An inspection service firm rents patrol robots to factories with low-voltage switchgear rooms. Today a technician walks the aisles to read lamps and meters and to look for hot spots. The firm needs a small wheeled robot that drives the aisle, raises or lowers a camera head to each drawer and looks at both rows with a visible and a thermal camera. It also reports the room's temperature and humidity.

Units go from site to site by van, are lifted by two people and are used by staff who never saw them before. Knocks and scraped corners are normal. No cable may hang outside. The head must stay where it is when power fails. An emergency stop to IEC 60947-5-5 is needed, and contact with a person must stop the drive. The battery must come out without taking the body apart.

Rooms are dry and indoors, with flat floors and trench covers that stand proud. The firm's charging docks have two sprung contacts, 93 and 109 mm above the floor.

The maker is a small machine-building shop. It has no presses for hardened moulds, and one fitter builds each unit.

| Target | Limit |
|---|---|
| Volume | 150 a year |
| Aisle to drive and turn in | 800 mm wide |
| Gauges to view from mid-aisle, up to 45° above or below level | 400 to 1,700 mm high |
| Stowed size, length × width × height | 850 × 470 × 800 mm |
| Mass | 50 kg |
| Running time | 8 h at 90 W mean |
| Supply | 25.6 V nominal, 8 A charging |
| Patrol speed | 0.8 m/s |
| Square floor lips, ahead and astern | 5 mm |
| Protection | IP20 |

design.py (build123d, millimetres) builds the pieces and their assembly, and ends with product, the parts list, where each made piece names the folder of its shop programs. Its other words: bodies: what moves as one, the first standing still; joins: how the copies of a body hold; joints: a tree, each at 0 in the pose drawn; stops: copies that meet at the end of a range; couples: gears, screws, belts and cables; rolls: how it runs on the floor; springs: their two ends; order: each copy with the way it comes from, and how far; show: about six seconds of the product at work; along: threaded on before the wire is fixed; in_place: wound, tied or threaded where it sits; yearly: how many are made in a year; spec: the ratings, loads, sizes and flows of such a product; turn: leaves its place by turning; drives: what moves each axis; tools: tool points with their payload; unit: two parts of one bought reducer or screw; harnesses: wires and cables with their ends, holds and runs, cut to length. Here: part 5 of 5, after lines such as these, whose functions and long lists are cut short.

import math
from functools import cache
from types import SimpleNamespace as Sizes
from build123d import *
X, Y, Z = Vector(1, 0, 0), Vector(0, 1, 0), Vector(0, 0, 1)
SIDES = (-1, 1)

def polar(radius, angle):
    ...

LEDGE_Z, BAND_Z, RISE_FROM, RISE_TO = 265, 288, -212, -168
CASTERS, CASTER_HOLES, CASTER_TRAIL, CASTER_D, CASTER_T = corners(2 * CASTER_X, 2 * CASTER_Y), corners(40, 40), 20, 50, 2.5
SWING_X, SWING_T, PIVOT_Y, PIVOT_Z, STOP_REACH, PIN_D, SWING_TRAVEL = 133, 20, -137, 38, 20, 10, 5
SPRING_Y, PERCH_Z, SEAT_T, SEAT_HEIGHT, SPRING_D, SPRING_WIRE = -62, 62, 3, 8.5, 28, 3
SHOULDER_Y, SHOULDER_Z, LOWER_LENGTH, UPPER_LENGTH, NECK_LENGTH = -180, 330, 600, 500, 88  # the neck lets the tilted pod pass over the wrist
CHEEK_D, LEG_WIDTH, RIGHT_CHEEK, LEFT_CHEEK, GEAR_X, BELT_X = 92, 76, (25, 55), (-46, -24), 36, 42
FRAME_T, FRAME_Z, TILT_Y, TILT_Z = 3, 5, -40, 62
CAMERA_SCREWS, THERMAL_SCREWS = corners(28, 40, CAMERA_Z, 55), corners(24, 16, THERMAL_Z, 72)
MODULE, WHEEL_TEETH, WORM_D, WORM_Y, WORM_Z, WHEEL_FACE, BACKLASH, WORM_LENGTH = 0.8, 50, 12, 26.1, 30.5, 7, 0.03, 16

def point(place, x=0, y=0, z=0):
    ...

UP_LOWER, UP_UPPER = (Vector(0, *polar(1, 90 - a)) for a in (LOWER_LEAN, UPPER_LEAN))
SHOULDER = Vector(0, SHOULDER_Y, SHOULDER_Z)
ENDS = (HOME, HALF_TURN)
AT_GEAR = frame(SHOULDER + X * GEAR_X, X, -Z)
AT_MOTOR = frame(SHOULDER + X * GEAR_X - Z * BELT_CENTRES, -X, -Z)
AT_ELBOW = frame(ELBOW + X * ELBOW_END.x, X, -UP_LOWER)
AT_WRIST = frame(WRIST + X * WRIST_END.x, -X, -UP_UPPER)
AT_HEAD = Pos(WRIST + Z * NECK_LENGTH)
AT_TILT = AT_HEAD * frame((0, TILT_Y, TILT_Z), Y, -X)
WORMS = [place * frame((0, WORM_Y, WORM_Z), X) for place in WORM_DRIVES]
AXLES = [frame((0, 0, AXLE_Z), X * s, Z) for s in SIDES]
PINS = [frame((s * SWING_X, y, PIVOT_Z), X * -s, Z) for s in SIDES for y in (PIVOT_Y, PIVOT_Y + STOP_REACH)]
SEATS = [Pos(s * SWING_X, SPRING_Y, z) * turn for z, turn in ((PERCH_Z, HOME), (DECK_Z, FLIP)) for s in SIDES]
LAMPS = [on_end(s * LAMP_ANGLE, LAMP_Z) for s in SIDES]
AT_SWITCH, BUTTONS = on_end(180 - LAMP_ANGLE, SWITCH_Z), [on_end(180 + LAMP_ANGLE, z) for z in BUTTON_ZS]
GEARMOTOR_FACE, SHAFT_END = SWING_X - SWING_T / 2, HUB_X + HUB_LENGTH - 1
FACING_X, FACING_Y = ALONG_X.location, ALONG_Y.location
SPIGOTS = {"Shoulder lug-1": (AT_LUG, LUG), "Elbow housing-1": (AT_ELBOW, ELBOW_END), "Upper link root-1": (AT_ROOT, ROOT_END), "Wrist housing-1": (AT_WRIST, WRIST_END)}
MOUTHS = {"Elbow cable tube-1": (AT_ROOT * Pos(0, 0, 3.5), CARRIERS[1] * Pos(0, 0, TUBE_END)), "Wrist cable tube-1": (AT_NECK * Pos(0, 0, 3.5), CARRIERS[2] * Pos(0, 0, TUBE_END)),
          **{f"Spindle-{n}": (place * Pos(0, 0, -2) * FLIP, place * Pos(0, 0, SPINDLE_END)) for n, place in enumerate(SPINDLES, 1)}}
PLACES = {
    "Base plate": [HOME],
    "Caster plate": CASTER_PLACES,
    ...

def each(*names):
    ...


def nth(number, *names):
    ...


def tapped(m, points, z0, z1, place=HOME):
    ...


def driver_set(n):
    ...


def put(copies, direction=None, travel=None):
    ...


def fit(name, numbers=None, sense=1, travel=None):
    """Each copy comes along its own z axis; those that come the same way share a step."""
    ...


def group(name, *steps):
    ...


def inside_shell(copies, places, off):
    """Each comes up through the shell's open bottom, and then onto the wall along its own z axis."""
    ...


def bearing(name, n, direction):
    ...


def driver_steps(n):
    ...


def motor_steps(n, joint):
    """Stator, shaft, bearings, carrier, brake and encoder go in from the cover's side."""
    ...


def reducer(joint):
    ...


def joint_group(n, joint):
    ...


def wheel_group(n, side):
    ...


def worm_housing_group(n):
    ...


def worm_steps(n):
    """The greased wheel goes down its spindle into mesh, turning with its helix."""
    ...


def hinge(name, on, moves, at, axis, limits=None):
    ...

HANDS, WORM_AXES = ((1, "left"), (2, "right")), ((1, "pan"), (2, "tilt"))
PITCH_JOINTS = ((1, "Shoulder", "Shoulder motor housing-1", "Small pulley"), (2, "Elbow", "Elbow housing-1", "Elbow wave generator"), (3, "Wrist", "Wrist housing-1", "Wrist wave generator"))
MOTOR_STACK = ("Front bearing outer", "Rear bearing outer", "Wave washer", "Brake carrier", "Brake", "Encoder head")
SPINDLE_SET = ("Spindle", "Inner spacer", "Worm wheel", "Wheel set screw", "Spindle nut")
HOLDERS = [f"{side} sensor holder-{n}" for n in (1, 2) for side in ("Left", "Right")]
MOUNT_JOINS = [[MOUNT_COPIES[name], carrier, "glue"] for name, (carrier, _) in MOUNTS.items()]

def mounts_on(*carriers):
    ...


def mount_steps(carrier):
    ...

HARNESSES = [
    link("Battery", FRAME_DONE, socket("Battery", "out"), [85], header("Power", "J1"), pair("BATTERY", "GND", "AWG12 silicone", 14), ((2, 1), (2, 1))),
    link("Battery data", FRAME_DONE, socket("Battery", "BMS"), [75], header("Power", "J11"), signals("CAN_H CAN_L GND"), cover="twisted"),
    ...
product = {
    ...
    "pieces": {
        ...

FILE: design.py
        "Zoom camera": {"bought": "HD zoom camera, GMSL2 and power over one coax, 24 V 5 W", "finish": "black paint", "material": "aluminium", "grams": 190, "threads": tapped(3, CAMERA_SCREWS, -FRAME_T, -FRAME_T - 7, FACING_Y)},
        "Thermal camera": {"bought": "radiometric thermal camera 384 x 288, GMSL2 and power over one coax, 24 V 1 W", "finish": "dark grey paint", "material": "aluminium", "grams": 75, "threads": tapped(3, THERMAL_SCREWS, -FRAME_T, -FRAME_T - 7, FACING_Y)},
        "Camera screw": {"bought": "ISO10642 M3x8"},
        "Pod cover": {"folder": "pod_cover", "material": "PA12", "finish": "#62a8e5 paint"},
        "Pod cover screw": {"bought": "ISO10642 M3x6"},
        "Glass window": {"bought": "coated optical window 36 x 2", "finish": "clear", "material": "glass", "grams": 5},
        "Germanium window": {"bought": "germanium window 25 x 2", "finish": "#3a3550 plastic", "material": "glass", "grams": 5},
        "Cable bush": {"bought": "nylon cable bush 14 x 12 x 14.5", "finish": "black plastic", "material": "PA6", "grams": 0.7},
        "Mouth bush": {"bought": "flanged nylon cable bush 12 x 11.4 x 8", "finish": "white plastic", "material": "PA6", "grams": 0.1},
        "Tie mount": {"bought": "adhesive cable tie mount 9 x 9", "finish": "white plastic", "material": "PA6", "grams": 0.15},
    },
    "bodies": {
        "chassis": ["Base plate-1"],
        **{f"{side} swing arm": nth(n, "Swing arm", "Pivot bush", "Wheel gearmotor", "Spring seat", "Seat screw") + each("Gearmotor screw")[4 * n - 4:4 * n] for n, side in HANDS},
        **{f"{side} wheel": nth(n, "Wheel shaft", "Wheel key", "Wheel hub", "Tyre", "Wheel washer", "Wheel screw") for n, side in HANDS},
        **{f"caster fork {n}": [f"Caster fork-{n}"] for n in range(1, 5)},
        **{f"caster wheel {n}": [f"Caster wheel-{n}"] for n in range(1, 5)},
        "shoulder input": each("Shoulder input shaft", "Shoulder wave generator", "Input bearing inner", "Large pulley") + ["Pulley set screw-1"],
        **{f"{joint.lower()} rotor": each(f"{joint} rotor shaft", f"{joint} rotor", driven) + nth(n, "Front bearing inner", "Rear bearing inner", "Brake disc", "Motor encoder ring", "Rotor nut")
           + ["Pulley set screw-2" if n == 1 else f"Tube bush-{n - 1}"] for n, joint, _, driven in PITCH_JOINTS},
        "lower link": each("Shoulder lug", "Shoulder flexspline", "Shoulder output screw", "Trunnion", "Trunnion screw", "Support bearing inner", "Shoulder encoder ring", "Lug ring", "Lug lid", "Lug lid screw",
                           "Lug fairing", "Fairing screw", "Lower link tube", "Lower tube screw", "Cable guide", "Guide insert", "Guide screw",
                           "Elbow housing", "Elbow stator", "Elbow reducer", "Elbow tie screw", "Elbow stop screw", "Elbow cover", "Elbow cover screw")
        + nth(2, "Input bearing outer", *MOTOR_STACK) + each("Brake screw")[3:6] + driver_set(2) + each("Cable bush")[:2] + mounts_on("Shoulder lug-1", "Elbow housing-1"),
        "upper link": each("Upper link root", "Elbow flexspline", "Elbow output screw", "Elbow cable tube", "Root cover", "Root cover screw", "Upper link tube", "Upper tube screw",
                           "Wrist housing", "Wrist stator", "Wrist reducer", "Wrist tie screw", "Wrist stop screw", "Wrist cover", "Wrist cover screw")
        + nth(1, "Output encoder ring", "Ring clamp screw") + each("Mouth bush")[:2] + nth(3, *MOTOR_STACK) + each("Brake screw")[6:] + driver_set(3) + each("Cable bush")[2:] + mounts_on("Upper link root-1", "Wrist housing-1"),
        "neck": each("Neck", "Wrist flexspline", "Wrist output screw", "Wrist cable tube", "Neck cover", "Neck cover screw", "Neck stop pin", "Pan spindle screw")
        + nth(2, "Output encoder ring", "Ring clamp screw") + each("Mouth bush")[2:6] + nth(1, *SPINDLE_SET) + each("Spindle bearing inner")[:2] + mounts_on("Neck-1"),
        "head": each("Head frame", "Worm housing", "Worm housing screw", "Spindle bearing outer", "Worm gearmotor", "Worm motor screw", "Climate sensor", "Bearing spacer", "Worm bearing outer",
                     "Head stop pin", "Climate sensor nut", "Head front", "Head front screw", "Head insert", "Head rear", "Head rear screw") + driver_set(4) + driver_set(5) + mounts_on("Head frame-1", "Head front-1"),
        **{f"{axis} worm": nth(n, "Worm", "Worm motor shaft", "Worm set screw", "Worm bearing inner", "Worm end washer", "Worm end screw") for n, axis in WORM_AXES},
        "pod": each("Pod frame", "Pod stop pin", "Pod frame screw", "Zoom camera", "Thermal camera", "Camera screw", "Pod cover", "Pod cover screw", "Glass window", "Germanium window")
        + each("Mouth bush")[6:] + nth(2, *SPINDLE_SET) + each("Spindle bearing inner")[2:] + mounts_on("Pod frame-1"),
    },

    "joins": [
        *[[copy, "Shell-1", "glue"] for copy in each("Top cover", "Front panel", "Door nut", "Scanner window", "Light strip", "Marker lamp", "Ultrasonic sensor", "Stop doubler") + HOLDERS],
        *[[copy, HOLDERS[k // 2], "press"] for k, copy in enumerate(each("Holder insert"))],  # knurled and melted in
        *[nth(n, a, b) + [how] for n in (1, 2) for a, b, how in (
            ("LED tape", "Light strip", "glue"), ("Bumper", "Bumper rail", "glue"), ("Tyre", "Wheel hub", "glue"), ("Pivot bush", "Swing arm", "press"))],
        *[[copy, "DIN rail-1", "clamp"] for copy in each("Safety relay", "Contactor")],
        *[[copy, "Pedestal foot-1", "press"] for copy in each("Foot dowel", "Leg dowel")],
        *[[copy, host, "press"] for name, host in (("Head", "Head front-1"), ("Guide", "Cable guide-1")) for copy in each(f"{name} insert")],  # knurled and melted in
        *[[copy, "Pod cover-1", "glue"] for copy in each("Glass window", "Germanium window")],
        *[join for n, joint, housing, _ in PITCH_JOINTS for join in (
            [f"{joint} stator-1", housing, "glue"], [f"Front bearing outer-{n}", housing, "press"], [f"{joint} rotor-1", f"{joint} rotor shaft-1", "glue"],
            *([copy, f"{joint} rotor shaft-1", "press"] for copy in nth(n, "Front bearing inner", "Rear bearing inner")))],
        *[[copy, f"{joint} cable tube-1", how] for n, joint, _, _ in PITCH_JOINTS[1:] for copy, how in ((f"{joint} flexspline-1", "glue"), (f"Output encoder ring-{n - 1}", "clamp"))],
        *[[copy, list(MOUTHS)[k // 2], "glue"] for k, copy in enumerate(each("Mouth bush"))],
        *[[copy, "Shoulder input shaft-1", "press"] for copy in each("Input bearing inner")], ["Shoulder wave generator-1", "Shoulder input shaft-1", "glue"],
        *[nth(n, "Worm bearing outer", "Worm housing") + ["glue"] for n, _ in WORM_AXES],
        *[[copy, "Base plate-1", "press"] for copy in each("Caster stud")],  # clinched: the sheet flows into a groove under the head
        *[[f"Spindle bearing outer-{n}", f"Worm housing-{(n + 1) // 2}", "press"] for n in range(1, 5)],
        *[[f"Tube bush-{n - 1}", f"{joint} rotor shaft-1", "press"] for n, joint, _, _ in PITCH_JOINTS[1:]],
        ["Neck stop pin-1", "Neck-1", "glue"], ["Head stop pin-1", "Head frame-1", "glue"], ["Pod stop pin-1", "Pod frame-1", "press"],
        ["Input bearing outer-1", "Right cheek-1", "glue"], ["Support bearing inner-1", "Trunnion-1", "press"],
        ["Shoulder encoder ring-1", "Trunnion-1", "glue"], ["Motor lead bush-1", "Shoulder motor housing-1", "glue"],
        *[[copy, "Battery strap-1", "glue"] for copy in each("Battery pad")],
        *[join for n, end in enumerate(SPIGOTS, 1) for join in ([f"Cable bush-{n}", end, "glue"], [f"{'Lower' if n < 3 else 'Upper'} link tube-1", end, "glue"])],
        *MOUNT_JOINS,
    ],
    "joints": [
        # The springs keep the wheels on the floor over a bevelled 12 mm sill and at the foot of a 1:12 ramp.
        *[hinge(f"{side} suspension", "chassis", f"{side} swing arm", point(PINS[2 * n - 2]), X, (-SWING_TRAVEL, SWING_TRAVEL)) for n, side in HANDS],
        *[hinge(f"{side} wheel", f"{side} swing arm", f"{side} wheel", point(AXLES[n - 1], z=GEARMOTOR_FACE), X) for n, side in HANDS],
        *[hinge(f"caster swivel {n}", "chassis", f"caster fork {n}", [x, y, 60], Z) for n, (x, y) in enumerate(CASTERS, 1)],
        *[hinge(f"caster wheel {n}", f"caster fork {n}", f"caster wheel {n}", [x, y + CASTER_TRAIL, CASTER_D / 2], X) for n, (x, y) in enumerate(CASTERS, 1)],
        hinge("shoulder", "chassis", "lower link", SHOULDER, X),
        hinge("shoulder input", "chassis", "shoulder input", point(AT_GEAR), X),
        hinge("shoulder rotor", "chassis", "shoulder rotor", point(AT_MOTOR), X),
        hinge("elbow", "lower link", "upper link", point(AT_ELBOW), X),
        hinge("elbow rotor", "lower link", "elbow rotor", point(AT_ELBOW), X),
        hinge("wrist", "upper link", "neck", point(AT_WRIST), X),
        hinge("wrist rotor", "upper link", "wrist rotor", point(AT_WRIST), X),
        hinge("pan", "neck", "head", point(AT_HEAD), Z),
        hinge("tilt", "head", "pod", point(AT_TILT), Y),
        *[hinge(f"{axis} worm", "head", f"{axis} worm", point(WORMS[n - 1]), X) for n, axis in WORM_AXES],
    ],
    "stops": [{"joint": f"{side} suspension", "at": s * SWING_TRAVEL, "between": [f"Swing arm-{n}", f"Pivot pin-{2 * n}"]} for n, side in HANDS for s in SIDES],
    "springs": [{"copy": f"Wheel spring-{n}", "from": [f"{side} swing arm", point(SEATS[n - 1], z=SEAT_T)], "to": ["chassis", point(SEATS[n + 1], z=SEAT_T)]} for n, side in HANDS],
    "couples": [
        {"follows": "shoulder input", "drive": "shoulder", "ratio": -120, "between": ["Shoulder wave generator-1", "Shoulder flexspline-1"], "unit": True},
        {"follows": "shoulder rotor", "drive": "shoulder input", "between": ["Small pulley-1", "Large pulley-1"], "belt": "Belt-1"},
        {"follows": "elbow rotor", "drive": "elbow", "ratio": -100, "between": ["Elbow wave generator-1", "Elbow flexspline-1"], "unit": True},
        {"follows": "wrist rotor", "drive": "wrist", "ratio": -100, "between": ["Wrist wave generator-1", "Wrist flexspline-1"], "unit": True},
        *[{"follows": f"{axis} worm", "drive": axis, "ratio": -WHEEL_TEETH, "between": nth(n, "Worm", "Worm wheel")} for n, axis in WORM_AXES],
    ],
    "rolls": {"along": [0, -1, 0], "wheels": [[f"{side} wheel", f"Tyre-{n}"] for n, side in HANDS] + [[f"caster wheel {n}", f"Caster wheel-{n}"] for n in range(1, 5)]},
    "drives": [  # motor torque times ratio, at 70 to 75 % for a strain wave stage and 40 % for a worm, which locks itself
        *[{"joint": f"{side} wheel", "by": nth(n, "Wheel gearmotor", "Wheel shaft"), "rated": 5, "peak": 12, "speed": 765, "brake": True} for n, side in HANDS],
        {"joint": "shoulder", "by": ["Shoulder stator-1", "Shoulder rotor-1"], "rated": 67, "peak": 110, "speed": 20, "brake": True},
        {"joint": "elbow", "by": ["Elbow stator-1", "Elbow rotor-1"], "rated": 24, "peak": 37, "speed": 30, "brake": True},
        {"joint": "wrist", "by": ["Wrist stator-1", "Wrist rotor-1"], "rated": 5.4, "peak": 19, "speed": 45, "brake": True},
        *[{"joint": axis, "by": nth(n, "Worm gearmotor", "Worm motor shaft"), "rated": 1, "peak": 2.5, "speed": 60} for n, axis in WORM_AXES],
    ],
    "tools": [{"on": "Glass window-1", "at": point(PLACES["Glass window"][0], z=2), "payload_kg": 0}],  # it carries only its own cameras
    "harnesses": HARNESSES,
    # Screws without a lock nut have a nylon locking patch; those of the reducers and the stop screws are of class 12.9.
    # Service: fuses, plugs and both boards lie under the hatch lid. The battery slides out behind the rear panel and the contact block.
    # Mast and pedestal lift straight out through the hatch together (four foot bolts, four rib screws), and the shell then lifts off. Every tie of the mast lies under a screwed cover.
    # Under a joint's cover, a clamp screw frees the output ring, three screws the read head, a ring nut the brake, and the tie screws the reducer. A ring nut frees the head from its spindle.
    "order": [
        wheel_group(1, -1), wheel_group(2, 1),
        *[group(f"bumper {n}", put(f"Bumper rail-{n}"), put(f"Bumper-{n}", Y * s)) for n, s in enumerate(SIDES, 1)],
        group("contacts", put("Contact block-1"), *fit("Charging contact"), *fit("Contact screw"), *fit("Contact nut"), *fit("Terminal screw"), *fit("Terminal sleeve", sense=-1),
              *fit("Terminal washer"), *fit("Terminal nut")),
        group("scanner", put("Scanner riser-1"), *fit("Laser scanner"), *fit("Scanner screw")),
        group("deck", put("Deck-1"), *fit("Spring seat", (3, 4)), *fit("Seat screw", (3, 4)), *mount_steps("Deck-1")),
        group("strap", put("Battery strap-1"), put(each("Battery pad"), -Z)),
        group("shoulder motor", put("Shoulder motor housing-1"), *fit("Motor lead bush"), *motor_steps(1, "Shoulder"), *fit("Shoulder tie screw")),
        group("foot", put("Pedestal foot-1"), *fit("Foot dowel"), *fit("Leg dowel"), *driver_steps(1)),
        group("shoulder gear", put(reducer("Shoulder")), put("Shoulder input shaft-1", X), bearing("Input", 2, -X), *fit("Shoulder stop screw")),
        group("shoulder", put("Right cheek-1"), put("@shoulder gear", -X), *fit("Shoulder reducer screw"), bearing("Input", 1, X),
              put("@shoulder motor", -X), *fit("Shoulder motor washer"), *fit("Shoulder motor screw"), put(each("Large pulley", "Small pulley"), X), *fit("Pulley set screw", travel=20),
              {"put": ["Belt-1"], "in_place": "wound"},  # it goes on with both pulleys, and is tensioned before the motor's screws are tightened
              put("Shoulder lug-1", -X), *fit("Shoulder output screw"), *mount_steps("Shoulder lug-1"), put("Trunnion-1", -X), *fit("Trunnion screw"),
              put("Lug ring-1", -X), *fit("Lug lid screw", (1, 2)), put("Lug fairing-1", X), *fit("Fairing screw"), bearing("Support", 1, -X), put("Left cheek-1", -X),
              put("Shoulder encoder ring-1", -X), put("Shoulder encoder head-1", -X), *fit("Read head screw"), *mount_steps("Left cheek-1"),
              put("@foot", -Z), *fit("Leg screw"), *fit("Cheek lid"), *fit("Cheek lid screw")),
        group("band", put("Top cover-1"), put(each("Beacon", "Beacon sounder"), Z), *fit("Beacon nut"), *fit("Antenna"), *fit("Antenna nut")),
        *[group(f"drop sensor {n}", put(holder), *fit("Holder insert", (2 * n - 1, 2 * n)), *fit("Drop sensor", [n], -1), *fit("Drop sensor screw", (2 * n - 1, 2 * n))) for n, holder in enumerate(HOLDERS, 1)],
        group("shell", put("Shell-1"), *fit("Lid spacer"), *fit("Lid spacer screw"), put("@band", Z), *fit("Front panel"), *fit("Scanner window"), put("Stop doubler-1", -Z),
              put(each("Light strip"), Z), put(each("LED tape"), -Z), *inside_shell(each("Marker lamp"), LAMPS, -20),
              *inside_shell(each("Door nut"), PLACES["Door nut"], 20), *inside_shell([f"@drop sensor {n}" for n in range(1, 5)], [end * FACING_Y for end in ENDS for _ in SIDES], 25),
              *fit("Ultrasonic sensor"), put(each("Stop switch", "Emergency stop button"), Z), *fit("Stop switch nut"), *fit("Push button"), *fit("Main switch"),
              *inside_shell(each("Push button nut", "Main switch nut"), [*BUTTONS, AT_SWITCH], -30), *mount_steps("Shell-1")),
        group("guide", put("Cable guide-1"), *fit("Guide insert")), group("lower tube", put("Lower link tube-1"), put("@guide", -UP_LOWER), *fit("Guide screw")),
        joint_group(2, "Elbow"), joint_group(3, "Wrist"), worm_housing_group(1), worm_housing_group(2),
        *[group(f"{axis} spindle", put(f"Spindle-{n}"), *fit("Mouth bush", (2 * n + 3, 2 * n + 4))) for n, axis in WORM_AXES],
        group("head front", put("Head front-1"), *fit("Head insert"), *mount_steps("Head front-1")),
        group("head rear", put("Head rear-1"), *fit("Climate sensor"), *fit("Climate sensor nut")),
        group("cameras", put("Pod frame-1"), *fit("Pod stop pin"), put(each("Zoom camera", "Thermal camera"), -Y), *fit("Camera screw"), *mount_steps("Pod frame-1")),
        group("pod cover", put("Pod cover-1"), *fit("Glass window"), *fit("Germanium window")),
        group("head frame", put("Head frame-1"), *fit("Head stop pin"), *driver_steps(5), *mount_steps("Head frame-1"), put("@worm housing 1", Z), *fit("Worm housing screw", range(1, 5))),
        put("Base plate-1"), put(each("Caster stud"), Z), *fit("Grommet"),
        *[put(nth(n, "Caster plate", "Caster fork", "Caster wheel"), -Z) for n in range(1, 5)],
        *[{"put": each("Caster nut")[k::4], "path": [Z * -10, X * x]} for k, (x, _) in enumerate(CASTER_HOLES)],
        put(each("Rail spacer"), -Z), put("@bumper 1", -Z), put("@bumper 2", -Z), *fit("Rail screw"), *mount_steps("Base plate-1"),
        put("@wheel drive 1", -X), put("@wheel drive 2", X), *fit("Pivot block screw"), *fit("Wheel spring"), *fit("Frame rib"), *fit("Rib foot screw"), *fit("Deck post"), *fit("Post screw"),
        *fit("Battery tray"), *fit("Tray screw"),
        *fit("DIN rail"), *fit("DIN rail screw"), put("Safety relay-1", -X), *mount_steps("Safety relay-1"), put("Contactor-1", -X), put("Contactor-2", -X),
        *fit("Shell bracket"), *fit("Bracket screw"), *fit("Wheel driver"), *fit("Unit screw", range(1, 5)),
        put("@deck", Z), *fit("Deck screw"), *fit("Computer"), *fit("Router"), *fit("Unit screw", range(5, 13)),
        *fit("Standoff"), *fit("Power board"), *fit("Controller board"), *fit("Board screw"),
        put("@shoulder", Z), *fit("Foot bolt"), *[{"put": each("Rib screw")[k::2], "path": [Y * 14, Z * 130, Y * 450]} for k in (0, 1)],
        {"put": ["@scanner"], "path": [Z * 5, Y * -150]}, *fit("Riser screw"),
        put("@strap", Z), *fit("Strap screw"), put("Battery-1", Y),
        put("@contacts", Y), *fit("Contact block washer"), *fit("Contact block screw"),
        put("@shell", Z, 500), *fit("Shell screw"),
        put("@lower tube", UP_LOWER), put("@elbow", UP_LOWER), *fit("Lower tube screw"),
        put("Upper link root-1", -X), *fit("Elbow output screw"), *mount_steps("Upper link root-1"), put("Upper link tube-1", UP_UPPER), put("@wrist", UP_UPPER), *fit("Upper tube screw"),
        put("Neck-1", X), *fit("Wrist output screw"), *fit("Neck stop pin"), *mount_steps("Neck-1"), put("@pan spindle", Z), *fit("Pan spindle screw"), put("@head frame", Z), *worm_steps(1),
        put("@worm housing 2", Z), *fit("Worm housing screw", range(5, 9)), put("@tilt spindle", -Y), *worm_steps(2), *driver_steps(4),
        put("@head front", -Y), *fit("Head front screw"), put("@cameras", -Y), *fit("Pod frame screw"),
        put("@pod cover", -Y), *fit("Pod cover screw"), put("@head rear", Y), *fit("Head rear screw"), put("Lug lid-1", -X), *fit("Lug lid screw", range(3, 7)),
        *[step for end in ("Neck", "Wrist", "Root", "Elbow") for step in fit(f"{end} cover") + fit(f"{end} cover screw")],
        *fit("Rear panel"), *fit("Door screw"), {"put": ["Cowl-1"], "path": [Z * 0.5, Y * -200]},
        {"put": ["Hatch lid-1"], "turn": {"at": [0, SHOULDER_Y + LEG_WIDTH / 2, BAND_Z], "axis": X, "angle": 16}, "path": [Vector(0, *polar(400, 16))]}, *fit("Hatch screw"),
    ],
    "show": [
        {"move": {"roll": 350}, "seconds": 1.2},
        {"move": {"pan": -170, "tilt": -25}, "seconds": 1.4},
        {"move": {"shoulder": -45, "elbow": 104, "wrist": -59, "tilt": 25}, "seconds": 2},
        {"move": {"shoulder": 0, "elbow": 0, "wrist": 0, "pan": 0, "tilt": 0, "roll": 0}, "seconds": 2},
    ],
    "spec": {"grams": 41500, "volts": 25.6, "watts": 90, "run_hours": 8, "ip": 20},
}
